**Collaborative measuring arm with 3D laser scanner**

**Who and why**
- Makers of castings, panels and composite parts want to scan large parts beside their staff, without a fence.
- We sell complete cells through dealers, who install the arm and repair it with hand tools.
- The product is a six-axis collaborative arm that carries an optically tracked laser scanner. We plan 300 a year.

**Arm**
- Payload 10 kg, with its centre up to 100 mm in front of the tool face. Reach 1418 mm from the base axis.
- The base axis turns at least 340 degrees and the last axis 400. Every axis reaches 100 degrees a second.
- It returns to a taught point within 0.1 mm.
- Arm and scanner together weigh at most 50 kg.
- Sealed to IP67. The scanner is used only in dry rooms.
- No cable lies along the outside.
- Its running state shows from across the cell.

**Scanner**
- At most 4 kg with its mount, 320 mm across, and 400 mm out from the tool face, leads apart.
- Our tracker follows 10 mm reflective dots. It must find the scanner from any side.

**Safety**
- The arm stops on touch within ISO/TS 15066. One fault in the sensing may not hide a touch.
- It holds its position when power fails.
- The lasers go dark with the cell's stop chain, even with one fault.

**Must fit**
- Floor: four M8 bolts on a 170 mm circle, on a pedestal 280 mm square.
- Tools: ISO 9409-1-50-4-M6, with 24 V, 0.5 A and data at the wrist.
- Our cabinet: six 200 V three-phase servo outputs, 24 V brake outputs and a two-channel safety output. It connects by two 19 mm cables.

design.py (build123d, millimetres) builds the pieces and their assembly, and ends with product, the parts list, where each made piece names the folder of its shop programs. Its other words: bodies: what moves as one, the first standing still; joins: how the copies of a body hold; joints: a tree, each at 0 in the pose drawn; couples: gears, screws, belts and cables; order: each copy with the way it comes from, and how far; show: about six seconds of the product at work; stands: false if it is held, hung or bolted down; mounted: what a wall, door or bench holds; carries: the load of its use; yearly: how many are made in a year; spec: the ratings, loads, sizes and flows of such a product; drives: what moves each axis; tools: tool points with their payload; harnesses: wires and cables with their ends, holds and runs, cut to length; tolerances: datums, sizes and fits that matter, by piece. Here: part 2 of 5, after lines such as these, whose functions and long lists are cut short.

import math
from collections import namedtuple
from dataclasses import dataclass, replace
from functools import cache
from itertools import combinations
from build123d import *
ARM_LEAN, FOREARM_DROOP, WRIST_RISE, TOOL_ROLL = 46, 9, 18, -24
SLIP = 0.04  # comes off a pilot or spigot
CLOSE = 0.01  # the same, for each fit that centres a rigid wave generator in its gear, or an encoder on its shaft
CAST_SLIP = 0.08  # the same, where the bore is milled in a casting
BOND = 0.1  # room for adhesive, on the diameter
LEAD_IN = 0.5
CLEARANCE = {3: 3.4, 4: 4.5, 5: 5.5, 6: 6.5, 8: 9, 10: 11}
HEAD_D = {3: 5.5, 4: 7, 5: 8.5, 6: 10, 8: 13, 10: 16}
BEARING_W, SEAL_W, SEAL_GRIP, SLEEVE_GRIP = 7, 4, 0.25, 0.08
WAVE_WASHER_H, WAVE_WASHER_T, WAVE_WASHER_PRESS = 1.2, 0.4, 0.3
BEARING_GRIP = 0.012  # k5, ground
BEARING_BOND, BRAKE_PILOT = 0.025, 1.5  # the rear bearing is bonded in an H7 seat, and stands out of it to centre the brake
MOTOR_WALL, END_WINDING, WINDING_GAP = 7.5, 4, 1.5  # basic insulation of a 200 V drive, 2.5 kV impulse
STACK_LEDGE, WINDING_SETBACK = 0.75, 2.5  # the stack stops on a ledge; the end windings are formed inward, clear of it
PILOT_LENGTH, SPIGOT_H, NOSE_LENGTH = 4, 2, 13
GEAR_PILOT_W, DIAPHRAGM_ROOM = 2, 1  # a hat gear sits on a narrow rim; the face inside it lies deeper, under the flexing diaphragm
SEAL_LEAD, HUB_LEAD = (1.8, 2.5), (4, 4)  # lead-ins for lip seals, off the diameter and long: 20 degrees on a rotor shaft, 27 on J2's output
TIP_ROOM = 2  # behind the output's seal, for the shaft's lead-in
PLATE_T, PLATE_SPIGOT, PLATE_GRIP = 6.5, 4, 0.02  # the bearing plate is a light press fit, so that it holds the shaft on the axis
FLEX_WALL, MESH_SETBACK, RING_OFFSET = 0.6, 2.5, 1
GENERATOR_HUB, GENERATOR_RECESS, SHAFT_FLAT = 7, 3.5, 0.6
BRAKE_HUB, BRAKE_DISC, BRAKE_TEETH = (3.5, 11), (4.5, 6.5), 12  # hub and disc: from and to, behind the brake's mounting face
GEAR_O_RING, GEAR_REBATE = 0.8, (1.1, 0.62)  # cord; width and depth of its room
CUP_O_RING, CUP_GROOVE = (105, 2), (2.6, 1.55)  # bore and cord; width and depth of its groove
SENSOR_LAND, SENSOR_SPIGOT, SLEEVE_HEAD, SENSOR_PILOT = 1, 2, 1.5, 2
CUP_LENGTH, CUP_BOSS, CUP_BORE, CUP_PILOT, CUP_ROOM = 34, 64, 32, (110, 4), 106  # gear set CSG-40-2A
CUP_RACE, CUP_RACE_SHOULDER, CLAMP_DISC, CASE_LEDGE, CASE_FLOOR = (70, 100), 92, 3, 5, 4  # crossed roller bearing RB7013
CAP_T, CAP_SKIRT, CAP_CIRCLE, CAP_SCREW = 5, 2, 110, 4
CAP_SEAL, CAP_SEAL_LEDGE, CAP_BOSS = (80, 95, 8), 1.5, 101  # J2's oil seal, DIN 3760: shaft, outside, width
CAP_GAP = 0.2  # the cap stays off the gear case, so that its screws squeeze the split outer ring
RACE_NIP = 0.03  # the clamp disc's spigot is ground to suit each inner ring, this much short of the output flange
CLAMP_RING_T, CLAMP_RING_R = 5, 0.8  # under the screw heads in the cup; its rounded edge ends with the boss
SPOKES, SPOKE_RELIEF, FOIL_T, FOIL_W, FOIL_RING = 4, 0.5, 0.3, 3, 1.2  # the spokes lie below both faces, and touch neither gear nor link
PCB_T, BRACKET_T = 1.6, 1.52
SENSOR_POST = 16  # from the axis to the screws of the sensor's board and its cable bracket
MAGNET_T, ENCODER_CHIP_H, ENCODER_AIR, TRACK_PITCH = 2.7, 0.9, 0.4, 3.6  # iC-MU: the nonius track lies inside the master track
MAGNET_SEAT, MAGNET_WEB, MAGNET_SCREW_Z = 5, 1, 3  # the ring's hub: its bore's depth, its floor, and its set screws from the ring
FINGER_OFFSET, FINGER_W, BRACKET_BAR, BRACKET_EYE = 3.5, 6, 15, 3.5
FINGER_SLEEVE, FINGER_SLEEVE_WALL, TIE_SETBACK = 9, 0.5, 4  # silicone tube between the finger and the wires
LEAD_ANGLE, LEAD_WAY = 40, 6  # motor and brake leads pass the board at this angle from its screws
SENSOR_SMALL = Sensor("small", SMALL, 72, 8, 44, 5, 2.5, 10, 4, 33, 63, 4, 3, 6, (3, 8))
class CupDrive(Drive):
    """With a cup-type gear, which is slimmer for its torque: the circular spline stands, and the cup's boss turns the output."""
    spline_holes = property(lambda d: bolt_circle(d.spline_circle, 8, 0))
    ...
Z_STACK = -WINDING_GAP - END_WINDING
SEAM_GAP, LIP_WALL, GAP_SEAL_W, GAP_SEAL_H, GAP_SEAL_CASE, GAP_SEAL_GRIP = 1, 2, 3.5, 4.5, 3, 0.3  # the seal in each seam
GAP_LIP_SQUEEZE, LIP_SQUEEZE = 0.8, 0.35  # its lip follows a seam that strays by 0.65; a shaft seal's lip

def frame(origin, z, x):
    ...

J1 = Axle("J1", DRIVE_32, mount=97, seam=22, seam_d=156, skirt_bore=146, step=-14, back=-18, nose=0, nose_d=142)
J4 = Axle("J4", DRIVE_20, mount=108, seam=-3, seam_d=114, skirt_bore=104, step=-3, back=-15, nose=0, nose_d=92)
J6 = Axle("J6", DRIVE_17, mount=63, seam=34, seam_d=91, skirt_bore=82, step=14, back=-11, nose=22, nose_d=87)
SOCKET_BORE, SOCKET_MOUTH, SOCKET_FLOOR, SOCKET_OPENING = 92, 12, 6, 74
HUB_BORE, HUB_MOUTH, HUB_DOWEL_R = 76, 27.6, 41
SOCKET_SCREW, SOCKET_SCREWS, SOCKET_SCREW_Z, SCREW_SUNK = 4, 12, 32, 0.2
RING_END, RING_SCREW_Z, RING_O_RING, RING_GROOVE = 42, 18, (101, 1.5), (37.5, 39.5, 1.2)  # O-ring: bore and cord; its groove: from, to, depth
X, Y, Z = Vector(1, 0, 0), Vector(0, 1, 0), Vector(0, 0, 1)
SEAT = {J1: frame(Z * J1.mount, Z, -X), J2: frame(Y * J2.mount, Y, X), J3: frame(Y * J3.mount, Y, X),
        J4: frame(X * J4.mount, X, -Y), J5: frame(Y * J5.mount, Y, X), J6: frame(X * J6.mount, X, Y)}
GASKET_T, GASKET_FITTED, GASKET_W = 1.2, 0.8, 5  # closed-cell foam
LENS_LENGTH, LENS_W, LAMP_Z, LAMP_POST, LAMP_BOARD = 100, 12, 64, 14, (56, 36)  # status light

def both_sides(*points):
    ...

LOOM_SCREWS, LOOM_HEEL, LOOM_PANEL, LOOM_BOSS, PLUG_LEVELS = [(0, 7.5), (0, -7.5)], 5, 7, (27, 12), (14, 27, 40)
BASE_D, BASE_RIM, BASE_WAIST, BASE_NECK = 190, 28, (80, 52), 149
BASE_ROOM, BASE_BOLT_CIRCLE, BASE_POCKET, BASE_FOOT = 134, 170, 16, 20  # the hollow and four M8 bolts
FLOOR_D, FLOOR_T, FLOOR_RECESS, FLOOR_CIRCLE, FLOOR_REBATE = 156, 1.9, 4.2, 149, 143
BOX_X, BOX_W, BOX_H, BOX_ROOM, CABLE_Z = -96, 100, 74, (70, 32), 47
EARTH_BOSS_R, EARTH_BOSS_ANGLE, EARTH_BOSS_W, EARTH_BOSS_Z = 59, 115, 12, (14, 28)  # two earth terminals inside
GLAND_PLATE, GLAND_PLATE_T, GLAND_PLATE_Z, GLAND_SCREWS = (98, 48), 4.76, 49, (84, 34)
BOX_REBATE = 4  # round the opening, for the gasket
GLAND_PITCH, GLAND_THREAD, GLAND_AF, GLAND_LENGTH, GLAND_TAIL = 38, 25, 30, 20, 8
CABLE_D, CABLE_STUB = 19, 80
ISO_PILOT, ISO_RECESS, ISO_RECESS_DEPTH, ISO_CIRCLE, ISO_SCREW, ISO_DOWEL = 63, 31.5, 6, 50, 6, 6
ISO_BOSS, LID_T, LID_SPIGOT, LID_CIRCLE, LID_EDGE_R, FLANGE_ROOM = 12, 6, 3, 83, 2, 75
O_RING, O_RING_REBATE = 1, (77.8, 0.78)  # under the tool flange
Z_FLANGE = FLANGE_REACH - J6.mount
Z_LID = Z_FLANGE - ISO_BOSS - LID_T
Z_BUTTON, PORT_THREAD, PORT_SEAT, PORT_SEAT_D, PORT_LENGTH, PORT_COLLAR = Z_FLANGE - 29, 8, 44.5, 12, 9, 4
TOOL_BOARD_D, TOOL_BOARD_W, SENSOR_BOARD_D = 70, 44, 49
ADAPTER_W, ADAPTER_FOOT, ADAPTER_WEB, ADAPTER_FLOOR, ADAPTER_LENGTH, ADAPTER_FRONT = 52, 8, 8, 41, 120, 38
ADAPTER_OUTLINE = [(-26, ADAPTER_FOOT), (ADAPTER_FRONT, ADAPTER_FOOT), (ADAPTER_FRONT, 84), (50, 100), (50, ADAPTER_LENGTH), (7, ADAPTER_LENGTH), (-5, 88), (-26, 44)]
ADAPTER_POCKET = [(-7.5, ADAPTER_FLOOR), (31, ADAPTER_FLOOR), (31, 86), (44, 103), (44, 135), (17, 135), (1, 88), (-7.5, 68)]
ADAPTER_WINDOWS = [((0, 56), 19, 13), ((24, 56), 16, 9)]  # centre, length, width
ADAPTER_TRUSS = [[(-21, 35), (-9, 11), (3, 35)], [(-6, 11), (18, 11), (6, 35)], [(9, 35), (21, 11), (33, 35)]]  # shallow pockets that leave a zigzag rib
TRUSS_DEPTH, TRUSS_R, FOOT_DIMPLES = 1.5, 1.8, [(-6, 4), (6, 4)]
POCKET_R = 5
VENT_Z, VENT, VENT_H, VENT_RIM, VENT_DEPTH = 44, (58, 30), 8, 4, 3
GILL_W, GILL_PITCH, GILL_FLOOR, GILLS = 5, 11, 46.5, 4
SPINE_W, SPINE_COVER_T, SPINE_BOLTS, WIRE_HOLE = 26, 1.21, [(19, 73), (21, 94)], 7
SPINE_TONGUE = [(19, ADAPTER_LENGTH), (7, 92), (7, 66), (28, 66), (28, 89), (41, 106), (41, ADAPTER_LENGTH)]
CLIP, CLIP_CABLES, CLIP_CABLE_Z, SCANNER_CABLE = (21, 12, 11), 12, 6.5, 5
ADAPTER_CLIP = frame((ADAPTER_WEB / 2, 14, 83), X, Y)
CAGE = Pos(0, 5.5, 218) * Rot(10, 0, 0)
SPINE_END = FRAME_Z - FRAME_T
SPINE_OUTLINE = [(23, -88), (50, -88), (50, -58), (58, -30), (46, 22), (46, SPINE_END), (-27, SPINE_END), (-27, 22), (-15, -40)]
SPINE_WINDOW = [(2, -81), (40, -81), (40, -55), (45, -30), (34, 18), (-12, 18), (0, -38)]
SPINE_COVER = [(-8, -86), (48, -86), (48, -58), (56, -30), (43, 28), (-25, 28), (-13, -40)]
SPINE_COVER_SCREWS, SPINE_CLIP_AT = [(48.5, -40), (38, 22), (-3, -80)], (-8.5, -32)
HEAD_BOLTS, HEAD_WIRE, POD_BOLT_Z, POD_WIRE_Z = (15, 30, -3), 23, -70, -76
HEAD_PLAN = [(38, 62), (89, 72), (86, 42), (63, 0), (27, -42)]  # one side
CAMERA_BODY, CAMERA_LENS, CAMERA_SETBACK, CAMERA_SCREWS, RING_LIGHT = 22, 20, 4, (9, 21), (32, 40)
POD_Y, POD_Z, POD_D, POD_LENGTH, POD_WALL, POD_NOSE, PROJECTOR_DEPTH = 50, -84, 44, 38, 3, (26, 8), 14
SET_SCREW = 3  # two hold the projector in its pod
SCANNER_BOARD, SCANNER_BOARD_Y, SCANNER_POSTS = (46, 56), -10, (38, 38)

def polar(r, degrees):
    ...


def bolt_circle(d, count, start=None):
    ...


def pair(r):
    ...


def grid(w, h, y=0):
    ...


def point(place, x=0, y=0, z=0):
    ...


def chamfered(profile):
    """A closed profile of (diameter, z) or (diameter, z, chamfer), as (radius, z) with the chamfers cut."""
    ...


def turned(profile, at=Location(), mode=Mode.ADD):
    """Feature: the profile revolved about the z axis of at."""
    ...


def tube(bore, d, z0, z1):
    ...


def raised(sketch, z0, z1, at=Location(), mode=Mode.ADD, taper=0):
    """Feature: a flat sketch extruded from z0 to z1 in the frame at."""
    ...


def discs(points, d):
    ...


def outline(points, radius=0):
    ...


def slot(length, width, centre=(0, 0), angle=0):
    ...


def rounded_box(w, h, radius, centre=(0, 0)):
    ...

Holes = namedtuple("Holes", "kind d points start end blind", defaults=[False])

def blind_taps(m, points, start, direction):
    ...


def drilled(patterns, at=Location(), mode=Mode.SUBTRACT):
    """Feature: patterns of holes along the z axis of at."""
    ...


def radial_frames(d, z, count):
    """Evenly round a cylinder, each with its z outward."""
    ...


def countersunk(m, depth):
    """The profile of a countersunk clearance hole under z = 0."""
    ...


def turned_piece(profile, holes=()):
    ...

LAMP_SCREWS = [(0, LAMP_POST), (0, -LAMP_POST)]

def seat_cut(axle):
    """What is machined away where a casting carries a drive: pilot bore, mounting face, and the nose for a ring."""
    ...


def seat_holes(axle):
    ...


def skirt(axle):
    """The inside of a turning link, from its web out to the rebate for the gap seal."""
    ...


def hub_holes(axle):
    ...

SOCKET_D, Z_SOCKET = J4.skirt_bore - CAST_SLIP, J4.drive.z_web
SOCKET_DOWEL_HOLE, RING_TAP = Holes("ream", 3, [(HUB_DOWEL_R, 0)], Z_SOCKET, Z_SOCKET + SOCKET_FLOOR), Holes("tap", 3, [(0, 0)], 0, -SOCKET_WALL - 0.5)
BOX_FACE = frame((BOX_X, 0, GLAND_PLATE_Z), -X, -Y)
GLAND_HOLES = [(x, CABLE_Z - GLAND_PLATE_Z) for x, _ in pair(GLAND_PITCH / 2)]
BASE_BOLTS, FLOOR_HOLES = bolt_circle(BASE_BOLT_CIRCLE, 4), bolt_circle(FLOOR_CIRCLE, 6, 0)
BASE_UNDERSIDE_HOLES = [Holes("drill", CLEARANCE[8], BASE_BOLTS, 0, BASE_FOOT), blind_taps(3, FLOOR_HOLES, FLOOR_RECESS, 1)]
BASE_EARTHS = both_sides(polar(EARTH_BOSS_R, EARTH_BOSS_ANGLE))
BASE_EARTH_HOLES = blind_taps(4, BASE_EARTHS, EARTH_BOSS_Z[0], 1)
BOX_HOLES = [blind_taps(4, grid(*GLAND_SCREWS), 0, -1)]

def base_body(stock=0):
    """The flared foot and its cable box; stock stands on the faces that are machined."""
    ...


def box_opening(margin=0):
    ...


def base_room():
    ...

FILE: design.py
def make_base():
    with BuildPart() as piece:
        add(base_body())
        add(base_room(), mode=Mode.SUBTRACT)
        turned(seat_cut(J1), SEAT[J1], Mode.SUBTRACT)
        drilled(seat_holes(J1), SEAT[J1])
        turned(tube(0, FLOOR_D + 1, 0, FLOOR_RECESS), mode=Mode.SUBTRACT)
        turned(tube(0, FLOOR_REBATE, 0, FLOOR_RECESS + GASKET_FITTED), mode=Mode.SUBTRACT)
        raised(box_opening(BOX_REBATE), -GASKET_FITTED, 0, BOX_FACE, Mode.SUBTRACT)
        raised(discs(BASE_BOLTS, BASE_POCKET), BASE_FOOT, BOX_H, mode=Mode.SUBTRACT)
        raised(discs(BASE_EARTHS, EARTH_BOSS_W + 2), FLOOR_RECESS, EARTH_BOSS_Z[0], mode=Mode.SUBTRACT)
        drilled([*BASE_UNDERSIDE_HOLES, BASE_EARTH_HOLES])
        drilled(BOX_HOLES, BOX_FACE)
    return piece.part


def make_floor_plate():
    return turned_piece(tube(0, FLOOR_D, 0, FLOOR_T), [Holes("drill", CLEARANCE[3], FLOOR_HOLES, 0, FLOOR_T)])


def make_floor_gasket():
    return turned_piece(tube(BASE_ROOM, FLOOR_REBATE - 0.6, 0, GASKET_T))


def make_gland_plate():
    with BuildPart() as piece:
        raised(rounded_box(*GLAND_PLATE, 3), 0, GLAND_PLATE_T)
        raised(discs(grid(*GLAND_SCREWS), CLEARANCE[4]), 0, GLAND_PLATE_T, mode=Mode.SUBTRACT)
        raised(discs(GLAND_HOLES, GLAND_THREAD), 0, GLAND_PLATE_T, mode=Mode.SUBTRACT)  # M25 x 1.5
    return piece.part


def make_box_gasket():
    with BuildPart() as piece:
        raised(box_opening(BOX_REBATE - 0.3), 0, GASKET_T)
        raised(box_opening(), 0, GASKET_T, mode=Mode.SUBTRACT)
    return piece.part


def hexagon(across_flats):
    with BuildSketch() as sketch:
        RegularPolygon(across_flats / 2, 6, major_radius=False)
    return sketch.sketch


def make_gland():
    with BuildPart() as piece:
        turned([(0, -GLAND_TAIL), (GLAND_THREAD, -GLAND_TAIL), (GLAND_THREAD, 7), (GLAND_AF - 1, 7), (GLAND_AF - 1, GLAND_LENGTH, 2.5), (0, GLAND_LENGTH)])
        raised(hexagon(GLAND_AF), 0, 4)
        raised(hexagon(GLAND_AF), 7, 14)
        turned(tube(0, CABLE_D, -GLAND_TAIL, GLAND_LENGTH), mode=Mode.SUBTRACT)
    return piece.part


def make_robot_cable():
    return turned_piece(tube(0, CABLE_D, -GLAND_TAIL / 2, CABLE_STUB))


# ================================================================ rings and gap seals
RING_D = {J1: (BASE_NECK, 151), J6: (93, 91.8)}  # at the casting, and half way to the seam
RING_END_D, RING_START = 106, J4.seam + SEAM_GAP  # J4's ring
RING_SCREW_SEATS = radial_frames(J4.seam_d + (RING_END_D - J4.seam_d) * (RING_SCREW_Z - RING_START) / (RING_END - RING_START), RING_SCREW_Z, 2)[1:]
HUB_TAP_SEATS = radial_frames(SOCKET_BORE - CAST_SLIP, SOCKET_SCREW_Z, SOCKET_SCREWS)
HUB_TAP = Holes("tap", SOCKET_SCREW, [(0, 0)], 0, (HUB_BORE - SOCKET_BORE) / 2 - 0.5)
FOREARM_HUB_HOLES = [*(h._replace(start=h.end, end=h.start) for h in hub_holes(J4)), Holes("ream", 3, SOCKET_DOWEL_HOLE.points, Z_SOCKET, Z_SOCKET - 4.5, True)]


def make_ring(axle):
    root, middle = RING_D[axle]
    seat, past = axle.nose_d + BOND, axle.nose + LEAD_IN
    inside = chamfered([(axle.seam_d, axle.seam), (axle.skirt_bore, axle.seam), (axle.skirt_bore, past), (seat, past), (seat, axle.step, LEAD_IN), (root, axle.step)])
    with BuildPart() as piece:
        with BuildSketch(Plane.XZ):
            with BuildLine():
                Polyline(*inside)
                ThreePointArc(inside[-1], (middle / 2, (axle.step + axle.seam) / 2), inside[0])
            make_face()
        revolve(axis=Axis.Z)
    return piece.part


def make_sliding_ring():
    """J4's ring turns with the forearm; the gap seal's lip runs on its rear face. One sunk screw on the underside locks it"""
    with BuildPart() as piece:
        turned([(J4.skirt_bore, RING_START + 3 * LEAD_IN), (J4.skirt_bore + 2 * LEAD_IN, RING_START), (J4.seam_d, RING_START), (RING_END_D, RING_END), (J4.skirt_bore, RING_END, 0.4)])
        for seat in RING_SCREW_SEATS:
            turned(countersunk(3, 4), seat, Mode.SUBTRACT)
    return piece.part


def make_forearm_hub():
    """Bolted to J4's torque sensor in the open. It reaches back over the output flange without touching it."""
    s, z_link, d = J4.drive.sensor, J4.drive.z_link, SOCKET_BORE - CAST_SLIP
    with BuildPart() as piece:
        turned([(HUB_BORE, HUB_MOUTH, LEAD_IN), (d, HUB_MOUTH, 0.3), (d, Z_SOCKET, 1.5), (s.opening, Z_SOCKET, LEAD_IN), (s.opening, z_link), (s.d, z_link),
                (s.d, z_link - SENSOR_PILOT, LEAD_IN), (HUB_BORE, z_link - SENSOR_PILOT)])
        drilled(FOREARM_HUB_HOLES)
        for seat in HUB_TAP_SEATS:
            drilled([HUB_TAP], seat)
    return piece.part


def make_gap_seal(axle):
    """A face seal with a rubber-covered steel case, which is pressed into its rebate. z = 0 is the face that the long, light lip rubs on; the lip is drawn free."""
    outer, back = axle.seam_d - 2 * LIP_WALL, SEAM_GAP + GAP_SEAL_H
    inner, front, case = outer - 2 * GAP_SEAL_W, back - GAP_SEAL_CASE, outer + GAP_SEAL_GRIP
    return turned_piece([(inner, back), (inner, front - 0.5), (outer - 2.6, -GAP_LIP_SQUEEZE), (outer - 1.6, 0.3 - GAP_LIP_SQUEEZE), (inner + 1.8, front), (case, front), (case, back, LEAD_IN)])


# ================================================================ drives: made pieces
def counterbored(m, points, face, through):
    """A cap screw's head sunk in at one face, and its shank through to the other."""
    floor = face + math.copysign(m + 0.5, through - face)
    return [Holes("drill", CLEARANCE[m], points, face, through), Holes("counterbore", HEAD_D[m] + 0.5, points, face, floor)]


def motor_housing_holes(d):
    return [blind_taps(3, d.plate_holes, d.z_plate, 1), Holes("drill", CLEARANCE[d.screw], d.holes, d.flange_t, 0), Holes("ream", 3, d.dowel_hole, d.flange_t, 0)]


def motor_housing_blank(d):
    """The front bearing floats in its seat, before a wave washer."""
    c, pilot, spigot, top = d.core, d.pilot - CAST_SLIP, d.brim_bore - CLOSE, d.z_pilot
    nose, ledge, seal_floor = c.nose, BEARING_W + WAVE_WASHER_H, NOSE_LENGTH - SEAL_W
    outside = [(d.body, d.z_plate, LEAD_IN), (d.body, -PILOT_LENGTH), (pilot, -PILOT_LENGTH, LEAD_IN), (pilot, 0), (d.d, 0, 0.3)]
    if isinstance(d, CupDrive):
        outside += [(d.d, top, 0.3), (d.spline + CLOSE, top, 0.3), (d.spline + CLOSE, d.flange_t)]
    else:
        outside += [(d.d, d.flange_t, 0.3), (spigot, d.flange_t), (spigot, top, 0.3), (nose, top), (nose, NOSE_LENGTH, LEAD_IN)]
    seal_seat = [(c.seal, NOSE_LENGTH, LEAD_IN), (c.seal, seal_floor), (c.shaft + 3, seal_floor), (c.shaft + 3, ledge)]
    bearing_seat = [(c.bearing, ledge), (c.bearing, 0, LEAD_IN)]
    stator_seat = [(d.stator - 2 * STACK_LEDGE, 0), (d.stator - 2 * STACK_LEDGE, Z_STACK), (d.stator, Z_STACK), (d.stator, d.z_plate, LEAD_IN)]
    return turned_piece(outside + seal_seat + bearing_seat + stator_seat)


def diaphragm_room(d):
    return d.core.nose + 1, d.brim_bore - 2 * GEAR_PILOT_W


def make_motor_housing(d):
    with BuildPart() as piece:
        add(motor_housing_blank(d))
        drilled(motor_housing_holes(d))
        if isinstance(d, CupDrive):
            turned(tube(CUP_O_RING[0], CUP_O_RING[0] + 2 * CUP_GROOVE[0], d.flange_t - CUP_GROOVE[1], d.flange_t), mode=Mode.SUBTRACT)
        else:
            turned(tube(*diaphragm_room(d), d.z_pilot - DIAPHRAGM_ROOM, d.z_pilot), mode=Mode.SUBTRACT)
    return piece.part


def brake_holes(core):
    return bolt_circle(core.brake_circle, 3, 30)


def bearing_plate_holes(d):
    return [Holes("drill", CLEARANCE[3], d.plate_holes, d.z_brake, d.z_plate), Holes("drill", LEAD_WAY - 0.5, [d.lead], d.z_brake, d.z_wall),
            Holes("tap", 3, brake_holes(d.core), d.z_brake, d.z_wall), Holes("tap", 3, [d.earth], d.z_brake, d.z_plate)]


def make_bearing_plate(d):
    """The rear bearing takes the wave generator's thrust both ways: its outer ring lies between this plate's lip and the brake."""
    seat, lip, floor = d.core.bearing + BEARING_BOND, d.core.bearing - 4, d.z_bearing + BEARING_W
    return turned_piece([(seat, d.z_brake, LEAD_IN), (d.body, d.z_brake, LEAD_IN), (d.body, d.z_plate), (d.stator + PLATE_GRIP, d.z_plate), (d.stator + PLATE_GRIP, d.z_wall, 0.3),
                         (lip, d.z_wall, LEAD_IN), (lip, floor), (seat, floor)], bearing_plate_holes(d))


def shaft_flats(d):
    """From and to: the flats that drive the wave generator and the brake's hub."""
    return [(d.z_generator[0] - 0.3, d.z_neck + 1), (d.z_magnet + MAGNET_WEB + MAGNET_SEAT, d.z_brake - BRAKE_HUB[0])]


def shaft_grooves(d):
    """Where each snap ring bears, and to which side of that it lies: behind the rear bearing, and on both sides of the wave generator."""
    return [(d.z_bearing, -1), (d.z_generator[0], -1), (d.z_generator[1], 1)]


def rotor_shaft_blank(d, stock=0):
    """stock stands on the diameters that are ground. The tip is a cone that opens the output's seal, from well inside its free lip."""
    c, end, shoulder, (lead, lead_length) = d.core, d.z_magnet + MAGNET_WEB, d.z_bearing + BEARING_W, SEAL_LEAD
    plain, seat, cam_seat, neck = c.shaft - SLIP + stock, c.shaft + BEARING_GRIP + stock, c.shaft - CLOSE + stock, d.front.shaft - SLIP + stock
    tail, step, rotor, collar = c.tail - CLOSE + stock, end + MAGNET_SEAT + 0.5, c.shaft + 3, c.shaft + 6
    return turned_piece([(c.shaft_bore, end), (tail, end, 0.3 + stock / 2), (tail, step), (plain, step + 0.5), (plain, d.z_bearing - 1), (seat, d.z_bearing),
                         (seat, shoulder), (rotor, shoulder, 0.3), (rotor, Z_STACK), (collar, Z_STACK), (collar, -WINDING_GAP), (rotor, 0), (seat, 0),
                         (seat, BEARING_W), (cam_seat, BEARING_W + 1), (cam_seat, d.z_neck, LEAD_IN), (neck, d.z_neck, 0.4), (neck, d.z_tip - lead_length),
                         (neck - lead, d.z_tip), (c.shaft_bore, d.z_tip)])


def make_rotor_shaft(d):
    c = d.core
    with BuildPart() as piece:
        add(rotor_shaft_blank(d))
        for z, side in shaft_grooves(d):
            turned(tube(c.snap.groove, c.shaft + 1, z, z + side * c.snap.groove_w), mode=Mode.SUBTRACT)
        for z0, z1 in shaft_flats(d):
            with Locations((c.shaft / 2 - SHAFT_FLAT, 0, z0)):
                Box(2, c.shaft, z1 - z0, align=(Align.MIN, Align.CENTER, Align.MIN), mode=Mode.SUBTRACT)
    return piece.part


def magnet_screw_tips(core):
    return [frame((*p, MAGNET_SCREW_Z), (*p, 0), Z) for p in bolt_circle(core.tail - CLOSE, 4, 0)[:2]]


MAGNET_SCREW_HOLE = Holes("tap", SET_SCREW, [(0, 0)], 3.5, -0.5)


def make_magnet_hub(core):
    """The magnet ring is bonded flat on its face, z = 0. It seats on the shaft's end, and comes off with the ring by two set screws, to free the brake."""
    d, spigot, mouth = core.shaft + 6, core.magnet_bore - 2 * CLOSE, MAGNET_WEB + MAGNET_SEAT
    with BuildPart() as piece:
        turned([(core.shaft_bore, 0.2 - MAGNET_T), (spigot, 0.2 - MAGNET_T, 0.3), (spigot, 0), (d, 0, 0.3), (d, mouth, 0.3), (core.tail, mouth, 0.3),
                (core.tail, MAGNET_WEB), (core.shaft_bore, MAGNET_WEB)])
        for tip in magnet_screw_tips(core):
            drilled([MAGNET_SCREW_HOLE], tip)
    return piece.part


def output_bore(d):
    """Through an output flange toward the gear: the cable sleeve's seat, room for the shaft's tip, and the seal's seat."""
    c, floor = d.front, d.z_seal + SEAL_W
    return [(c.sleeve, d.z_sensor + SENSOR_SPIGOT, LEAD_IN), (c.sleeve, floor + TIP_ROOM), (c.shaft + 1, floor + TIP_ROOM), (c.shaft + 1, floor), (c.seal, floor), (c.seal, d.z_seal, LEAD_IN)]


def sensor_seat_holes(d):
    """Where an output flange carries the torque sensor; the screws' grip bears the torque, and two dowels keep the sensor's zero."""
    s, (dowel, length) = d.sensor, d.sensor.hub_dowel
    return [Holes("tap", s.screw, s.hub_holes, d.z_sensor, d.z_seal), Holes("ream", dowel, s.hub_dowels, d.z_sensor, d.z_sensor - length / 2, True)]


def output_flange_holes(d):
    return [*counterbored(d.screw, d.spline_holes, d.z_sensor - SENSOR_LAND, d.z_output), *sensor_seat_holes(d)]


def make_output_flange(d):
    s, face, tip = d.sensor, d.z_sensor - SENSOR_LAND, d.z_sensor + SENSOR_SPIGOT
    return turned_piece([(d.spline_bore - SLIP, d.z_seal, 0.3), (d.spline_bore - SLIP, d.z_output), (d.spline + 4, d.z_output, LEAD_IN),
                         (d.spline + 4, face, LEAD_IN), (s.hub, face), (s.hub, d.z_sensor), (s.spigot - SLIP, d.z_sensor), (s.spigot - SLIP, tip, 0.3),
                         *output_bore(d)], output_flange_holes(d))


def cup_flange_holes(d):
    return [Holes("tap", 10, d.spline_holes, d.z_sensor, d.z_seal), *sensor_seat_holes(d)]


def make_cup_flange(d, stock=0):
    """The crossed roller bearing's inner ring is pressed on it, between the cup's boss and the torque sensor. stock stands on the journal and the oil seal's track, which are ground."""
    s, journal, track, tip, (lead, lead_length) = d.sensor, CUP_RACE[0] + BEARING_GRIP + stock, CAP_SEAL[0] + stock, d.z_sensor + SENSOR_SPIGOT, HUB_LEAD
    return turned_piece([(journal, d.z_seal, LEAD_IN), (journal, d.z_cap), (track, d.z_cap), (track, d.z_sensor - lead_length), (track - lead, d.z_sensor),
                         (s.spigot - SLIP, d.z_sensor), (s.spigot - SLIP, tip, 0.3), *output_bore(d)], cup_flange_holes(d))


def clamp_disc_holes(d):
    return [Holes("drill", CLEARANCE[10], d.spline_holes, d.z_seal, d.z_output)]


def make_clamp_disc(d, stock=0):
    """stock stands on the spigot's face, which is ground."""
    bore, spigot, journal, tip, face = d.front.shaft + 2, CUP_BORE - CLOSE, CUP_RACE[0] - CLOSE, d.z_output - CLAMP_DISC, d.z_seal - RACE_NIP + stock
    return turned_piece([(bore, tip), (spigot, tip, 0.3), (spigot, d.z_output), (d.sensor.hub, d.z_output), (d.sensor.hub, d.z_race),
                         (journal, d.z_race), (journal, face, LEAD_IN + stock), (bore, face, LEAD_IN + stock)], clamp_disc_holes(d))


def clamp_ring_holes(d):
    return [Holes("drill", CLEARANCE[10], d.spline_holes, CLAMP_RING_T, 0)]


def make_clamp_ring(d):
    with BuildPart() as piece:
        turned(tube(CUP_BORE - 2, CUP_BOSS, 0, CLAMP_RING_T))
        fillet(piece.edges().filter_by(GeomType.CIRCLE).group_by(Axis.Z)[-1].sort_by(SortBy.RADIUS)[-1], CLAMP_RING_R)
        drilled(clamp_ring_holes(d))
    return piece.part


def gear_case_holes(d):
    top = d.z_cap - CAP_GAP
    return [Holes("drill", CLEARANCE[d.screw], d.holes, top, d.z_case), Holes("counterbore", HEAD_D[d.screw] + 0.5, d.holes, top, d.z_race + CASE_FLOOR),
            blind_taps(CAP_SCREW, d.cap_holes, top, -1)]


def make_gear_case(d):
    """Houses the crossed roller bearing, with an O-ring's rebate at each end."""
    pilot, floor, ledge, top, (wide, deep) = CUP_PILOT[0] + CLOSE, d.z_case + CUP_PILOT[1] + 0.5, d.z_race - CASE_LEDGE, d.z_cap - CAP_GAP, GEAR_REBATE
    seat, rear, front = CUP_RACE[1], CUP_PILOT[0] + 2 * wide, CUP_RACE[1] + 2 * deep
    return turned_piece([(pilot, d.z_case + deep, 0.3), (rear, d.z_case + deep), (rear, d.z_case), (d.spline - SLIP, d.z_case, LEAD_IN), (d.spline - SLIP, top, LEAD_IN),
                         (front, top, 0.3), (front, top - wide - LEAD_IN), (seat, top - wide - LEAD_IN), (seat, d.z_race),
                         (CUP_RACE_SHOULDER, d.z_race), (CUP_RACE_SHOULDER, ledge), (CUP_ROOM, ledge), (CUP_ROOM, floor), (pilot, floor)], gear_case_holes(d))


def bearing_cap_holes(d):
    return [Holes("drill", CLEARANCE[CAP_SCREW], d.cap_holes, d.z_cap + CAP_T, d.z_cap)]


def make_bearing_cap(d):
    """The presser flange of the outer ring; its skirt centres it on the gear case, and its boss holds the oil seal."""
    (_, seal, width), skirt, top, rim, ledge = CAP_SEAL, d.z_cap - CAP_SKIRT, d.z_cap + CAP_T, d.spline + 2 * CAP_SKIRT, d.z_cap + CAP_SEAL_LEDGE
    mouth = ledge + width + 1
    return turned_piece([(d.spline, skirt, 0.3), (rim, skirt, 0.3), (rim, top, LEAD_IN), (CAP_BOSS, top), (CAP_BOSS, mouth, LEAD_IN), (seal + 1, mouth), (seal, mouth - 1),
                         (seal, ledge), (CUP_RACE_SHOULDER, ledge), (CUP_RACE_SHOULDER, d.z_cap), (d.spline, d.z_cap)], bearing_cap_holes(d))


def on_spokes(s):
    return PolarLocations(s.spoke_r, SPOKES, 180 / SPOKES)


def spoke_bays(s):
    """Each spoke with the slots at its flanks."""
    with BuildSketch() as sketch:
        with on_spokes(s):
            RectangleRounded(s.spoke_length, s.spoke + 2 * s.spoke_slot, s.spoke_slot / 2)
    return sketch.sketch


def sensor_windows(s):
    """An arc between each two spokes, and a slot along each flank, whose round ends are the spoke's roots."""
    with BuildSketch() as sketch:
        Circle(s.hub / 2 + s.window)
        Circle(s.hub / 2, mode=Mode.SUBTRACT)
        with on_spokes(s):
            Rectangle(s.spoke_length, s.spoke + s.spoke_slot, mode=Mode.SUBTRACT)
            with Locations(*both_sides((0, (s.spoke + s.spoke_slot) / 2))):
                SlotOverall(s.spoke_length, s.spoke_slot)
    return sketch.sketch


def torque_sensor_holes(s):
    return [*counterbored(s.screw, s.hub_holes, s.t, 0), Holes("tap", s.screw, s.rim_holes, s.t, 0),
            Holes("tap", 3, pair(SENSOR_POST), s.t, 0), Holes("ream", s.dowel, s.dowel_hole, s.t, 0), Holes("ream", s.hub_dowel[0], s.hub_dowels, s.t, 0)]


def make_torque_sensor(s):
    recess = SENSOR_SPIGOT + SLEEVE_HEAD
    with BuildPart() as piece:
        turned([(s.spigot, 0, LEAD_IN), (s.d - CAST_SLIP, 0, LEAD_IN), (s.d - CAST_SLIP, s.t, LEAD_IN), (s.core.sleeve_bore, s.t, 1), (s.core.sleeve_bore, recess), (s.spigot, recess)])
        raised(sensor_windows(s), 0, s.t, mode=Mode.SUBTRACT)
        for z in (0, s.t - SPOKE_RELIEF):
            raised(spoke_bays(s), z, z + SPOKE_RELIEF, mode=Mode.SUBTRACT)
        drilled(torque_sensor_holes(s))
    return piece.part


def make_cable_sleeve(d):
    """Pressed into the output flange; the torque sensor shuts its head in."""
    c, head, tail, seat = d.core, d.z_sensor + SENSOR_SPIGOT, d.z_board - PCB_T, d.z_seal + SEAL_W + TIP_ROOM
    return turned_piece([(c.sleeve_bore, tail, LEAD_IN), (c.sleeve - 0.2, tail, 0.3), (c.sleeve - 0.2, seat), (c.sleeve + SLEEVE_GRIP, seat + 1), (c.sleeve + SLEEVE_GRIP, head),
                         (d.sensor.spigot - 1, head), (d.sensor.spigot - 1, head + SLEEVE_HEAD - 0.2), (c.sleeve_bore, head + SLEEVE_HEAD - 0.2)])


BRACKET_BEND = FINGER_OFFSET + 2 * BRACKET_T  # where the foot ends and the bend begins


def bracket_foot(post):
    side = [(FINGER_W / 2, BRACKET_BEND), (FINGER_W / 2, BRACKET_BEND + 3), (post - 7, BRACKET_BEND + 3), (post - BRACKET_EYE, 4),
            (post - BRACKET_EYE, -BRACKET_EYE), (post + BRACKET_EYE, -BRACKET_EYE), (post + BRACKET_EYE, 5), (post - 4, BRACKET_BAR)]
    with BuildSketch() as sketch:
        Polygon(*side, *[(-x, y) for x, y in side[::-1]], align=None)
        fillet([v for v in sketch.vertices() if abs(v.X) > FINGER_W], 2.5)
        add(discs(pair(post), CLEARANCE[3]), mode=Mode.SUBTRACT)
    return sketch.sketch


def make_cable_bracket(post, height):
    """A foot under two screws, with an upright finger that the harness is tied to."""
    t = BRACKET_T
    with BuildPart() as piece:
        raised(bracket_foot(post), 0, t)
        with BuildSketch(Plane.YZ):
            with BuildLine():
                outer = RadiusArc((BRACKET_BEND, 0), (FINGER_OFFSET, 2 * t), 2 * t)
                inner = RadiusArc((BRACKET_BEND, t), (FINGER_OFFSET + t, 2 * t), t)
                Polyline(outer @ 1, (FINGER_OFFSET, height), (FINGER_OFFSET + t, height), inner @ 1)
                Line(outer @ 0, inner @ 0)
            make_face()
        extrude(amount=FINGER_W / 2, both=True)
    return piece.part


def loom_bracket_plan(b):
    """Seen from above: foot and panel have one width, and the tongue tapers to the finger."""
    side = [(-LOOM_HEEL, b.width / 2), (LOOM_PANEL + 10, b.width / 2), (b.reach - FINGER_SLEEVE - 3, FINGER_W / 2), (b.reach, FINGER_W / 2)]
    with BuildSketch() as sketch:
        Polygon(*[(x, -y) for x, y in side], *side[::-1], align=None)
        fillet(sketch.vertices().group_by(Axis.X)[0], 3)
        add(discs(LOOM_SCREWS, CLEARANCE[4]), mode=Mode.SUBTRACT)
    return sketch.sketch


def make_loom_bracket(b):
    """A foot under two screws, an upright panel for the sockets, and a tongue along the limb that the loom is tied to."""
    t, x = BRACKET_T, LOOM_PANEL
    with BuildPart() as piece:
        with BuildSketch(Plane.XZ):
            with BuildLine():
                FilletPolyline((-LOOM_HEEL, 0), (x + t, 0), (x + t, b.height / 2), radius=2 * t)
                FilletPolyline((x + t, b.height / 2), (x + t, b.height - t), (b.reach, b.height - t), radius=t)
                FilletPolyline((b.reach, b.height), (x, b.height), (x, b.height / 2), radius=2 * t)
                FilletPolyline((x, b.height / 2), (x, t), (-LOOM_HEEL, t), radius=t)
                Line((b.reach, b.height - t), (b.reach, b.height))
                Line((-LOOM_HEEL, t), (-LOOM_HEEL, 0))
            make_face()
        extrude(amount=b.width, both=True)
        raised(loom_bracket_plan(b), 0, b.height, mode=Mode.INTERSECT)
        for window, level in zip(b.windows, PLUG_LEVELS):
            raised(outline(grid(*window, level)), x, x + t, SIDE, Mode.SUBTRACT)
    return piece.part

def make_finger_sleeve():
    """z = 0 is the finger's tip, which it overhangs."""
    wall, centre = FINGER_SLEEVE_WALL, (0, FINGER_OFFSET + BRACKET_T / 2)
    with BuildPart() as piece:
        raised(rounded_box(FINGER_W + 2 * wall, BRACKET_T + 2 * wall, wall, centre), 1 - FINGER_SLEEVE, 1)
        raised(outline(grid(FINGER_W - SEAL_GRIP, BRACKET_T - SEAL_GRIP, centre[1])), 1 - FINGER_SLEEVE, 1, mode=Mode.SUBTRACT)
    return piece.part


# ================================================================ boards
def lead_notch(r, angle):
    return slot(30 + LEAD_WAY, LEAD_WAY, polar(r + 15, angle), angle)


def make_encoder_board(core):
    with BuildPart() as piece:
        turned(tube(core.sleeve + 3, core.board, 0, PCB_T))
        raised(discs(pair(core.post), 3.2), 0, PCB_T, mode=Mode.SUBTRACT)
        for angle in (LEAD_ANGLE, 180 - LEAD_ANGLE):
            raised(lead_notch(core.lead_circle / 2, angle), 0, PCB_T, mode=Mode.SUBTRACT)
    return piece.part


GAUGE_LEAD_ANGLE, GAUGE_LEAD = -45, 1.5  # the bridge's lead rises from a spoke, this far outside the hub


def make_sensor_board():
    with BuildPart() as piece:
        turned(tube(15, SENSOR_BOARD_D, 0, PCB_T))
        raised(discs(pair(SENSOR_POST), 3.2), 0, PCB_T, mode=Mode.SUBTRACT)
        raised(lead_notch(SENSOR_SMALL.hub / 2 + GAUGE_LEAD, GAUGE_LEAD_ANGLE), 0, PCB_T, mode=Mode.SUBTRACT)
    return piece.part


def make_tool_board():
    with BuildPart() as piece:
        turned(tube(20, TOOL_BOARD_D, 0, PCB_T))
        Box(TOOL_BOARD_W, 2 * TOOL_BOARD_D, 4 * PCB_T, mode=Mode.INTERSECT)
        raised(discs(pair(SENSOR_POST), 3.2), 0, PCB_T, mode=Mode.SUBTRACT)
        raised(lead_notch(SENSOR_SMALL.hub / 2 + GAUGE_LEAD, GAUGE_LEAD_ANGLE), 0, PCB_T, mode=Mode.SUBTRACT)
    return piece.part


def make_light_board():
    with BuildPart() as piece:
        raised(rounded_box(*LAMP_BOARD, 4), 0, PCB_T)
        raised(discs(LAMP_SCREWS, 3.2), 0, PCB_T, mode=Mode.SUBTRACT)
    return piece.part


def make_scanner_board():
    with BuildPart() as piece:
        raised(rounded_box(*SCANNER_BOARD, 3), 0, PCB_T)
        raised(discs(grid(*SCANNER_POSTS), 3.2), 0, PCB_T, mode=Mode.SUBTRACT)
    return piece.part


# ================================================================ drives: bought pieces
def make_stator(d):
    bore, stack, winding, front, back = d.rotor + 1, d.stator - BOND, d.stator - 2 * WINDING_SETBACK, -WINDING_GAP, d.z_wall + WINDING_GAP
    return turned_piece([(bore + 1, back, 1), (winding, back, 0.5), (winding, back + END_WINDING), (stack, back + END_WINDING), (stack, Z_STACK), (winding, Z_STACK),
                         (winding, front, 0.5), (bore + 1, front, 1), (bore + 1, Z_STACK), (bore, Z_STACK), (bore, back + END_WINDING), (bore + 1, back + END_WINDING)])


def make_rotor(d):
    return turned_piece(tube(d.core.shaft + 3 + BOND / 2, d.rotor, d.z_wall - Z_STACK, Z_STACK))


def o_ring_rebate(bore, face, into):
    """The mouth of a gear's pilot bore, from the bore out to the face."""
    wide, deep = GEAR_REBATE
    return [(bore, face + into * deep, 0.15), (bore + 2 * wide, face + into * deep), (bore + 2 * wide, face)]


def make_flexspline(d):
    bore, mouth = d.flex - 2 * FLEX_WALL, d.z_output - MESH_SETBACK
    return turned_piece([*o_ring_rebate(d.brim_bore, d.flange_t, 1), (d.d, d.flange_t), (d.d, d.z_race), (d.flex, d.z_race), (d.flex, mouth), (bore, mouth),
                         (bore, d.z_race - FLEX_WALL), (d.brim_bore, d.z_race - FLEX_WALL)], [Holes("drill", CLEARANCE[d.screw], d.holes, d.flange_t, d.z_race)])


def make_circular_spline(d):
    bore, mouth = d.flex + 0.2, d.z_output - MESH_SETBACK
    return turned_piece([(bore, d.z_spline), (d.spline, d.z_spline), (d.spline, d.z_output, LEAD_IN), *o_ring_rebate(d.spline_bore, d.z_output, -1)[::-1], (d.spline_bore, mouth), (bore, mouth)],
                        [Holes("drill", CLEARANCE[d.screw], d.spline_holes, d.z_spline, d.z_output)])


def make_cup(d):
    bore, mouth, floor = d.flex - 2 * FLEX_WALL, d.z_spline + MESH_SETBACK, d.z_output - d.brim_t
    return turned_piece([(bore, mouth), (d.flex, mouth), (d.flex, floor + FLEX_WALL), (CUP_BOSS, floor + FLEX_WALL), (CUP_BOSS, d.z_output), (CUP_BORE, d.z_output, 0.3),
                         (CUP_BORE, floor), (bore, floor)], [Holes("drill", CLEARANCE[10], d.spline_holes, floor, d.z_output)])


def make_cup_spline(d):
    bore, (pilot, length) = d.flex + 0.2, CUP_PILOT
    return turned_piece([(bore, d.z_spline), (d.spline, d.z_spline, LEAD_IN), (d.spline, d.z_case), (pilot, d.z_case), (pilot, d.z_case + length, LEAD_IN), (bore, d.z_case + length)],
                        [Holes("drill", CLEARANCE[d.screw], d.holes, d.z_spline, d.z_case)])


def flatted_bore(core):
    with BuildSketch() as sketch:
        Circle(core.shaft / 2)
        with Locations((SLIP / 2 - SHAFT_FLAT, 0)):
            Rectangle(core.shaft, 2 * core.shaft, mode=Mode.INTERSECT)
    return sketch.sketch


def make_wave_generator(d):
    """Its hub points into the flexspline."""
    hub, cam, cup = d.core.shaft + 11, d.flex - 2 * FLEX_WALL - 0.2, isinstance(d, CupDrive)
    end, out = (d.z_generator[1], -1) if cup else (d.z_generator[0], 1)
    back, front = end + out * GENERATOR_HUB, end + out * (GENERATOR_HUB + d.spline_w - MESH_SETBACK)
    with BuildPart() as piece:
        turned([(0, end), (hub, end), (hub, back), (cam, back, 0.3), (cam, front, 0.3), (cam - 2, front), (cam - 2, front - out), (cam - 8, front - out), (cam - 8, front), (0, front)])
        raised(flatted_bore(d.core), end, front, mode=Mode.SUBTRACT)
        if not cup:
            turned(tube(0, hub - 3, d.z_generator[1], front), mode=Mode.SUBTRACT)
        mouth = d.z_generator[0]
        turned([(0, mouth), (d.core.shaft + 0.6, mouth), (d.core.shaft - 1.4, mouth + 1), (0, mouth + 1)], mode=Mode.SUBTRACT)
    return piece.part


def make_snap_ring(core):
    ring = core.snap
    with BuildPart() as piece:
        turned(tube(ring.groove, ring.groove + 2 * ring.width, 0, ring.t))
        Box(core.shaft, 3, 4 * ring.t, align=(Align.MIN, Align.CENTER, Align.CENTER), mode=Mode.SUBTRACT)
    return piece.part


def raceway(d, play):
    """The vee that the crossed rollers run in."""
    middle, reach = d.z_race + (d.race_w + RING_OFFSET) / 2, d.d / 45
    return [(d.race + play, middle - reach), (d.race + 2 * reach + play, middle), (d.race + play, middle + reach)]


def make_outer_race(d):
    return turned_piece([(d.race + 0.1, d.z_race), *raceway(d, 0.1), (d.race + 0.1, d.z_race + d.race_w), (d.d, d.z_race + d.race_w), (d.d, d.z_race)],
                        [Holes("drill", CLEARANCE[d.screw], d.holes, d.z_race, d.z_spline)])


def make_inner_race(d):
    back = d.z_race + RING_OFFSET
    return turned_piece([(d.flex + 3, back), (d.race, back), *raceway(d, 0), (d.race, d.z_spline), (d.flex + 3, d.z_spline)],
                        [Holes("tap", d.screw, d.spline_holes, d.z_spline, d.z_spline - 2.5 * d.screw)])


def make_cup_race(d, seat, play=0):
    """One ring of the plain crossed roller bearing; seat is its bore or its outside."""
    return turned_piece([(seat, d.z_race, LEAD_IN), (d.race + play, d.z_race), *raceway(d, play), (d.race + play, d.z_race + d.race_w), (seat, d.z_race + d.race_w, LEAD_IN)])


def ball_track(d):
    return [(d, 2), (d - 1.2, 3), (d - 1.2, BEARING_W - 3), (d, BEARING_W - 2)]


def make_bearing_inner(core):
    d = core.shaft + 3.8
    return turned_piece([(core.shaft, 0, LEAD_IN), (d, 0), *ball_track(d), (d, BEARING_W), (core.shaft, BEARING_W, LEAD_IN)])


def make_bearing_outer(core):
    """The outer ring, with the balls and both seals."""
    bore, ring, shield = core.shaft + 3.9, core.bearing - 3.8, 0.3
    return turned_piece([(bore, shield), (ring, shield), (ring, 0), (core.bearing, 0, LEAD_IN), (core.bearing, BEARING_W, LEAD_IN),
                         (ring, BEARING_W), (ring, BEARING_W - shield), (bore, BEARING_W - shield), *ball_track(bore)[::-1]])


def make_wave_washer(core):
    r, rise = core.bearing / 2 - 0.5, WAVE_WASHER_H + WAVE_WASHER_PRESS - WAVE_WASHER_T
    with BuildPart() as piece:
        with BuildSketch(Plane.XZ):
            with BuildLine():
                under, over = [ThreePointArc((-r, rise + z), (0, z), (r, rise + z)) for z in (0, WAVE_WASHER_T)]
                Line(under @ 0, over @ 0)
                Line(under @ 1, over @ 1)
            make_face()
        extrude(amount=r, both=True)
        turned(tube(2 * r - 5, 2 * r - 0.1, -1, 2 * WAVE_WASHER_H), mode=Mode.INTERSECT)
    return piece.part


def make_lead_grommet():
    """Lines the bearing plate's hole; z = 0 is the underside of its rim."""
    bore, d, length = LEAD_WAY - 1.7, LEAD_WAY - 0.5 + SEAL_GRIP, PLATE_T + PLATE_SPIGOT
    return turned_piece([(bore, -length), (d, -length, 0.3), (d, 0), (LEAD_WAY + 1, 0), (LEAD_WAY + 1, 0.8), (bore, 0.8)])


def make_lip_seal(core):
    lip, heel, shell = core.shaft - 2 * LIP_SQUEEZE, core.shaft + 1, core.seal - 2
    return turned_piece([(heel, 0), (core.seal + SEAL_GRIP, 0, LEAD_IN), (core.seal + SEAL_GRIP, SEAL_W), (shell, SEAL_W), (shell, 1), (heel + 1.5, 1), (heel + 1, 3.2), (heel - 0.5, 3.2), (lip, 2.4)])


def make_oil_seal():
    """Its garter spring lies in the lip, which faces +z."""
    shaft, d, width = CAP_SEAL
    return turned_piece([(shaft + 1.5, 0), (d + SEAL_GRIP, 0), (d + SEAL_GRIP, width, LEAD_IN), (d - 3.5, width), (d - 3.5, 1.8), (shaft + 4, 1.8), (shaft + 4, 3.8),
                         (shaft + 7, 3.8, 0.5), (shaft + 7, 6.5, 0.5), (shaft + 1.5, 6.5), (shaft - 2 * LIP_SQUEEZE, 5.4), (shaft + 1.5, 3)])


def make_brake(core):
    """Drawn released; a recess in its face fits over the rear bearing's outer ring."""
    bore, slot_d, (near, far) = core.shaft + 7, core.brake_disc + 1, BRAKE_DISC
    with BuildPart() as piece:
        turned([(bore, -BRAKE_PILOT), (core.bearing + SLIP, -BRAKE_PILOT), (core.bearing + SLIP, 0, 0.3), (core.brake, 0), (core.brake, -core.brake_length),
                (bore, -core.brake_length), (bore, -far - 0.2), (slot_d, -far - 0.2), (slot_d, 0.2 - near), (bore, 0.2 - near)])
        drilled([Holes("drill", CLEARANCE[3], brake_holes(core), 0, -core.brake_length), Holes("tap", 3, pair(core.post), -core.brake_length, 7 - core.brake_length)])
        raised(lead_notch(core.lead_circle / 2, 180 + LEAD_ANGLE), 0, -core.brake_length, mode=Mode.SUBTRACT)
    return piece.part


def brake_spline(core, play=0):
    with BuildSketch() as sketch:
        Circle(core.shaft / 2 + 1.8 + play)
        with PolarLocations(core.shaft / 2 + 2, BRAKE_TEETH):
            Rectangle(2 + 2 * play, 3 + 2 * play)
    return sketch.sketch


def make_brake_hub(core):
    near, far = BRAKE_HUB
    with BuildPart() as piece:
        raised(brake_spline(core), -far, -near)
        raised(flatted_bore(core), -far, -near, mode=Mode.SUBTRACT)
    return piece.part


def make_brake_disc(core):
    """It floats along the hub's spline, so that both of its faces grip."""
    near, far = BRAKE_DISC
    with BuildPart() as piece:
        turned(tube(0, core.brake_disc, -far, -near))
        raised(brake_spline(core, SLIP), -far, -near, mode=Mode.SUBTRACT)
    return piece.part


def make_magnet_ring(core):
    return turned_piece([(core.magnet_bore, 0, 0.3), (core.magnet, 0), (core.magnet, -MAGNET_T), (core.magnet_bore, -MAGNET_T)])


def make_gauge_foil(s):
    """A ring of tracks on the hub, and a saddle over each spoke. The gauges lie on both flanks at half height, where tilt doesn't stretch the spoke:
    one bridge at the hub's end of all four spokes, the other at the rim's."""
    flank, middle = s.spoke / 2 + FOIL_T / 2, -s.t / 2
    with BuildPart() as piece:
        turned(tube(s.hub - 2 * FOIL_RING - 0.4, s.hub - 0.4, 0, FOIL_T))
        with on_spokes(s):
            with Locations((-s.window / 2 - FOIL_RING, 0, -SPOKE_RELIEF)):
                Box(s.window / 2 + 2 * FOIL_RING, s.spoke + 2 * FOIL_T, SPOKE_RELIEF + FOIL_T, align=(Align.MIN, Align.CENTER, Align.MIN))
            with Locations((0, flank, middle), (0, -flank, middle)):
                Box(2 * FOIL_RING, FOIL_T, -middle, align=(Align.CENTER, Align.CENTER, Align.MIN))
                Box(s.spoke_length - s.spoke_slot, FOIL_T, FOIL_W)
    return piece.part


# ================================================================ flange
ISO_HOLES, ISO_DOWEL_HOLE, LID_HOLES = bolt_circle(ISO_CIRCLE, 4), [(0, ISO_CIRCLE / 2)], bolt_circle(LID_CIRCLE, 6)
LID_DOWEL = polar(LID_CIRCLE / 2, 60)
TOOL_FACE = Pos(0, 0, Z_FLANGE) * Rot(0, 0, TOOL_ROLL)
PORTS = [frame((side * PORT_SEAT, 0, Z_BUTTON), X * side, Z) for side in (1, -1)]
FLANGE_HOUSING_HOLES = [*(h._replace(start=h.end, end=h.start) for h in hub_holes(J6)), blind_taps(3, LID_HOLES, Z_LID, -1), Holes("ream", 3, [LID_DOWEL], Z_LID, Z_LID - 5, True)]
LID_DOWEL_HOLE = Holes("ream", 3, [LID_DOWEL], Z_LID, Z_LID + 3.5, True)
LID_SCREW_HOLES = counterbored(3, LID_HOLES, Z_LID + LID_T, Z_LID)
TOOL_FACE_HOLES = [Holes("tap", ISO_SCREW, ISO_HOLES, 0, -10.5, True), Holes("ream", ISO_DOWEL, ISO_DOWEL_HOLE, 0, -7, True)]


def make_flange_housing():
    d, (rebate, depth) = J6.drive, O_RING_REBATE
    with BuildPart() as piece:
        turned([*skirt(J6), (J6.seam_d, J6.seam + SEAM_GAP, 0.3), (J6.seam_d, Z_LID), (rebate, Z_LID), (rebate, Z_LID - depth), (FLANGE_ROOM, Z_LID - depth),
                (FLANGE_ROOM, d.z_web), (d.sensor.opening, d.z_web)])
        drilled(FLANGE_HOUSING_HOLES)
        for port in PORTS:
            turned([(0, -PORT_LENGTH), (PORT_THREAD, -PORT_LENGTH), (PORT_THREAD, 0), (PORT_SEAT_D, 0), (PORT_SEAT_D, 3), (0, 3)], port, Mode.SUBTRACT)
    return piece.part


def make_tool_flange():
    spigot, back, ceiling, floor = FLANGE_ROOM - SLIP, Z_LID - LID_SPIGOT, Z_LID + 1, Z_FLANGE - ISO_RECESS_DEPTH
    with BuildPart() as piece:
        turned([(0, floor - 3), (38, floor - 3), (38, ceiling, 1), (FLANGE_ROOM - 4, ceiling), (FLANGE_ROOM - 4, back), (spigot, back, LEAD_IN), (spigot, Z_LID), (J6.seam_d, Z_LID),
                (J6.seam_d, Z_LID + LID_T), (ISO_PILOT, Z_LID + LID_T), (ISO_PILOT, Z_FLANGE, LEAD_IN), (ISO_RECESS, Z_FLANGE, LEAD_IN), (ISO_RECESS, floor), (0, floor)])
        fillet(piece.edges().filter_by(GeomType.CIRCLE).group_by(SortBy.RADIUS)[-1].sort_by(Axis.Z)[-1], LID_EDGE_R)
        drilled([*LID_SCREW_HOLES, LID_DOWEL_HOLE])
        drilled(TOOL_FACE_HOLES, TOOL_FACE)
    return piece.part


def make_o_ring(bore, cord):
    with BuildPart() as piece:
        Torus((bore + cord) / 2, cord / 2)
    return piece.part


def make_wrist_button():
    return turned_piece([(0, -PORT_LENGTH), (PORT_THREAD, -PORT_LENGTH), (PORT_THREAD, 0), (11, 0), (11, 3, 0.8), (7, 3), (7, 4.5, 0.6), (0, 4.5)])


def make_tool_socket():
    with BuildPart() as piece:
        turned([(0, -PORT_LENGTH), (PORT_THREAD, -PORT_LENGTH), (PORT_THREAD, 9, 0.5), (5.5, 9), (5.5, 3), (0, 3)])
        raised(hexagon(10), 0, PORT_COLLAR)
    return piece.part


# ================================================================ scanner: adapter and spine
SIDE = frame((0, 0, 0), X, Y)  # side outlines lie in this frame; its z is across the scanner
VENT_FACE = frame((0, ADAPTER_FRONT, VENT_Z), Y, Z)
GILL_X = [(k - (GILLS - 1) / 2) * GILL_PITCH for k in range(GILLS)]
ADAPTER_FOOT_HOLES = [Holes("drill", CLEARANCE[ISO_SCREW], ISO_HOLES, 0, ADAPTER_FLOOR), Holes("ream", ISO_DOWEL, ISO_DOWEL_HOLE, 0, 7, True)]
NOTCH_FLOOR = frame((0, -12, ADAPTER_FLOOR), -Y, Z)  # two notches clear the heads of the rear screws
ADAPTER_WEB_HOLES = [Holes("tap", 5, SPINE_BOLTS, ADAPTER_WEB / 2, -ADAPTER_WEB / 2),
                     Holes("tap", 3, [(ADAPTER_CLIP.position.Y, ADAPTER_CLIP.position.Z)], ADAPTER_WEB / 2, -ADAPTER_WEB / 2)]
ADAPTER_DIMPLES = [Holes("counterbore", 2.5, FOOT_DIMPLES, side * ISO_PILOT / 2, side * (ISO_PILOT / 2 - 3)) for side in (1, -1)]


def screw_notches():
    with BuildSketch() as sketch:
        with Locations(*both_sides((19, 20))):
            RectangleRounded(38, 22, 3.5)
    return sketch.sketch


def make_adapter():
    half = ADAPTER_W / 2
    with BuildPart() as piece:
        turned([(0, 2 - ISO_RECESS_DEPTH), (ISO_RECESS - SLIP, 2 - ISO_RECESS_DEPTH, LEAD_IN), (ISO_RECESS - SLIP, 0), (ISO_PILOT, 0), (ISO_PILOT, ADAPTER_FOOT), (0, ADAPTER_FOOT)])
        raised(outline(ADAPTER_OUTLINE), -half, half, SIDE)
        fillet(piece.edges().filter_by(Axis.X).sort_by_distance((0, *ADAPTER_OUTLINE[2]))[0], 2 * POCKET_R)
        for side in (1, -1):
            raised(outline(ADAPTER_POCKET, POCKET_R), side * ADAPTER_WEB / 2, side * half, SIDE, Mode.SUBTRACT)
            for corners in ADAPTER_TRUSS:
                raised(outline(corners, TRUSS_R), side * (half - TRUSS_DEPTH), side * half, SIDE, Mode.SUBTRACT)
        for centre, length, width in ADAPTER_WINDOWS:
            raised(slot(length, width, centre, 90), -half, half, SIDE, Mode.SUBTRACT)
        raised(slot(*VENT), 0, VENT_H, VENT_FACE)
        raised(slot(*(size - 2 * VENT_RIM for size in VENT)), VENT_H - VENT_DEPTH, VENT_H, VENT_FACE, Mode.SUBTRACT)
        with Locations(*[(x, GILL_FLOOR, ADAPTER_OUTLINE[2][1]) for x in GILL_X]):
            Box(GILL_W, 10, 50, align=(Align.CENTER, Align.MIN, Align.MIN), mode=Mode.SUBTRACT)
        drilled(ADAPTER_FOOT_HOLES)
        raised(screw_notches(), 0, 20, NOTCH_FLOOR, Mode.SUBTRACT)
        drilled([*ADAPTER_WEB_HOLES, *ADAPTER_DIMPLES], SIDE)
    return piece.part


def make_adapter_pad():
    with BuildPart() as piece:
        raised(slot(*(size - 2 * VENT_RIM - 0.6 for size in VENT)), 0, VENT_DEPTH)
    return piece.part


def off_cage(points):
    """Side points of the cage's frame, in the adapter's."""
    return [(p.Y, p.Z) for p in (point(CAGE, 0, y, z) for y, z in points)]


POD_FACE = frame((0, POD_Y, POD_Z), Y, Z)
POD_BOLTS, POD_WIRE = both_sides((POD_BOLT_Z - POD_Z, 7)), [(POD_WIRE_Z - POD_Z, 0)]
SPINE_END_HOLES = [blind_taps(4, grid(*HEAD_BOLTS), SPINE_END, -1), Holes("drill", WIRE_HOLE, [(0, HEAD_WIRE)], SPINE_END, 15),
                   Holes("counterbore", HEAD_D[3] + 1, [(0, HEAD_PLAN[0][1] - CAMERA_SCREWS[1])], SPINE_END, SPINE_END - 4)]
SPINE_POD_HOLES = [Holes("tap", 3, POD_BOLTS, 0, -11), Holes("drill", WIRE_HOLE, POD_WIRE, 0, -15)]
SPINE_SIDE_HOLES = {side: [blind_taps(3, off_cage([*SPINE_COVER_SCREWS, SPINE_CLIP_AT]), side * SPINE_W / 2, -side)] for side in (1, -1)}
SPINE_TONGUE_HOLES = [Holes("drill", CLEARANCE[5], SPINE_BOLTS, -ADAPTER_WEB / 2, -SPINE_W / 2)]


def make_spine():
    half = SPINE_W / 2
    with BuildPart() as piece:
        with BuildSketch(Plane(SIDE)) as side:
            Polygon(*SPINE_TONGUE, *off_cage(SPINE_OUTLINE), align=None)
            fillet(side.vertices().sort_by(Axis.Y)[:-2], POCKET_R + 2)
            add(outline(off_cage(SPINE_WINDOW), POCKET_R + 2), mode=Mode.SUBTRACT)
        extrude(amount=half, both=True)
        with Locations((-ADAPTER_WEB / 2, 0, ADAPTER_LENGTH)):
            Box(SPINE_W, 200, 100, align=(Align.MIN, Align.CENTER, Align.MAX), mode=Mode.SUBTRACT)
        drilled([*SPINE_TONGUE_HOLES, *SPINE_SIDE_HOLES[1], *SPINE_SIDE_HOLES[-1]], SIDE)
        drilled(SPINE_END_HOLES, CAGE)
        drilled(SPINE_POD_HOLES, CAGE * POD_FACE)
    return piece.part


def make_spine_cover():
    with BuildPart() as piece:
        raised(outline(SPINE_COVER, POCKET_R), 0, SPINE_COVER_T)
        raised(discs([*SPINE_COVER_SCREWS, SPINE_CLIP_AT], CLEARANCE[3]), 0, SPINE_COVER_T, mode=Mode.SUBTRACT)
    return piece.part


def make_cable_clip():
    with BuildPart() as piece:
        raised(rounded_box(*CLIP[:2], 2), 0, CLIP[2])
        raised(discs(pair(CLIP_CABLES / 2), SCANNER_CABLE), -CLIP[1], CLIP[1], frame(Z * CLIP_CABLE_Z, Y, X), Mode.SUBTRACT)
        turned(tube(0, CLEARANCE[3], 0, CLIP[2]), mode=Mode.SUBTRACT)
    return piece.part


POD_HOLES = [Holes("drill", CLEARANCE[3], POD_BOLTS, 0, POD_WALL), Holes("drill", WIRE_HOLE, POD_WIRE, 0, POD_WALL)]
POD_SET_SCREWS = [Rot(0, 0, angle) * frame(((POD_D - BOND) / 2 - POD_WALL, 0, POD_LENGTH - PROJECTOR_DEPTH / 2), X, Z) for angle in (135, 225)]  # at their tips
POD_SET_HOLE = Holes("tap", SET_SCREW, [(0, 0)], POD_WALL + 0.5, -0.5)


def make_pod():
    bore = POD_D - 2 * POD_WALL
    with BuildPart() as piece:
        turned([(0, 0), (POD_D, 0, 1), (POD_D, POD_LENGTH, 1), (bore, POD_LENGTH, LEAD_IN), (bore, POD_WALL), (0, POD_WALL)])
        drilled(POD_HOLES)
        for tip in POD_SET_SCREWS:
            drilled([POD_SET_HOLE], tip)
    return piece.part


def make_projector():
    """The second laser projector; z = 0 is the pod's rim."""
    body, (nose, length) = POD_D - 2 * POD_WALL - BOND, POD_NOSE
    return turned_piece([(0, -PROJECTOR_DEPTH), (body, -PROJECTOR_DEPTH, LEAD_IN), (body, 0), (POD_D - 2, 0), (POD_D - 2, 2), (nose, 2),
                         (nose, length, 1), (nose - 8, length), (nose - 8, length - 1), (0, length - 1)],
                        [Holes("drill", 5, bolt_circle(nose + 8, 6), 2, 1)])
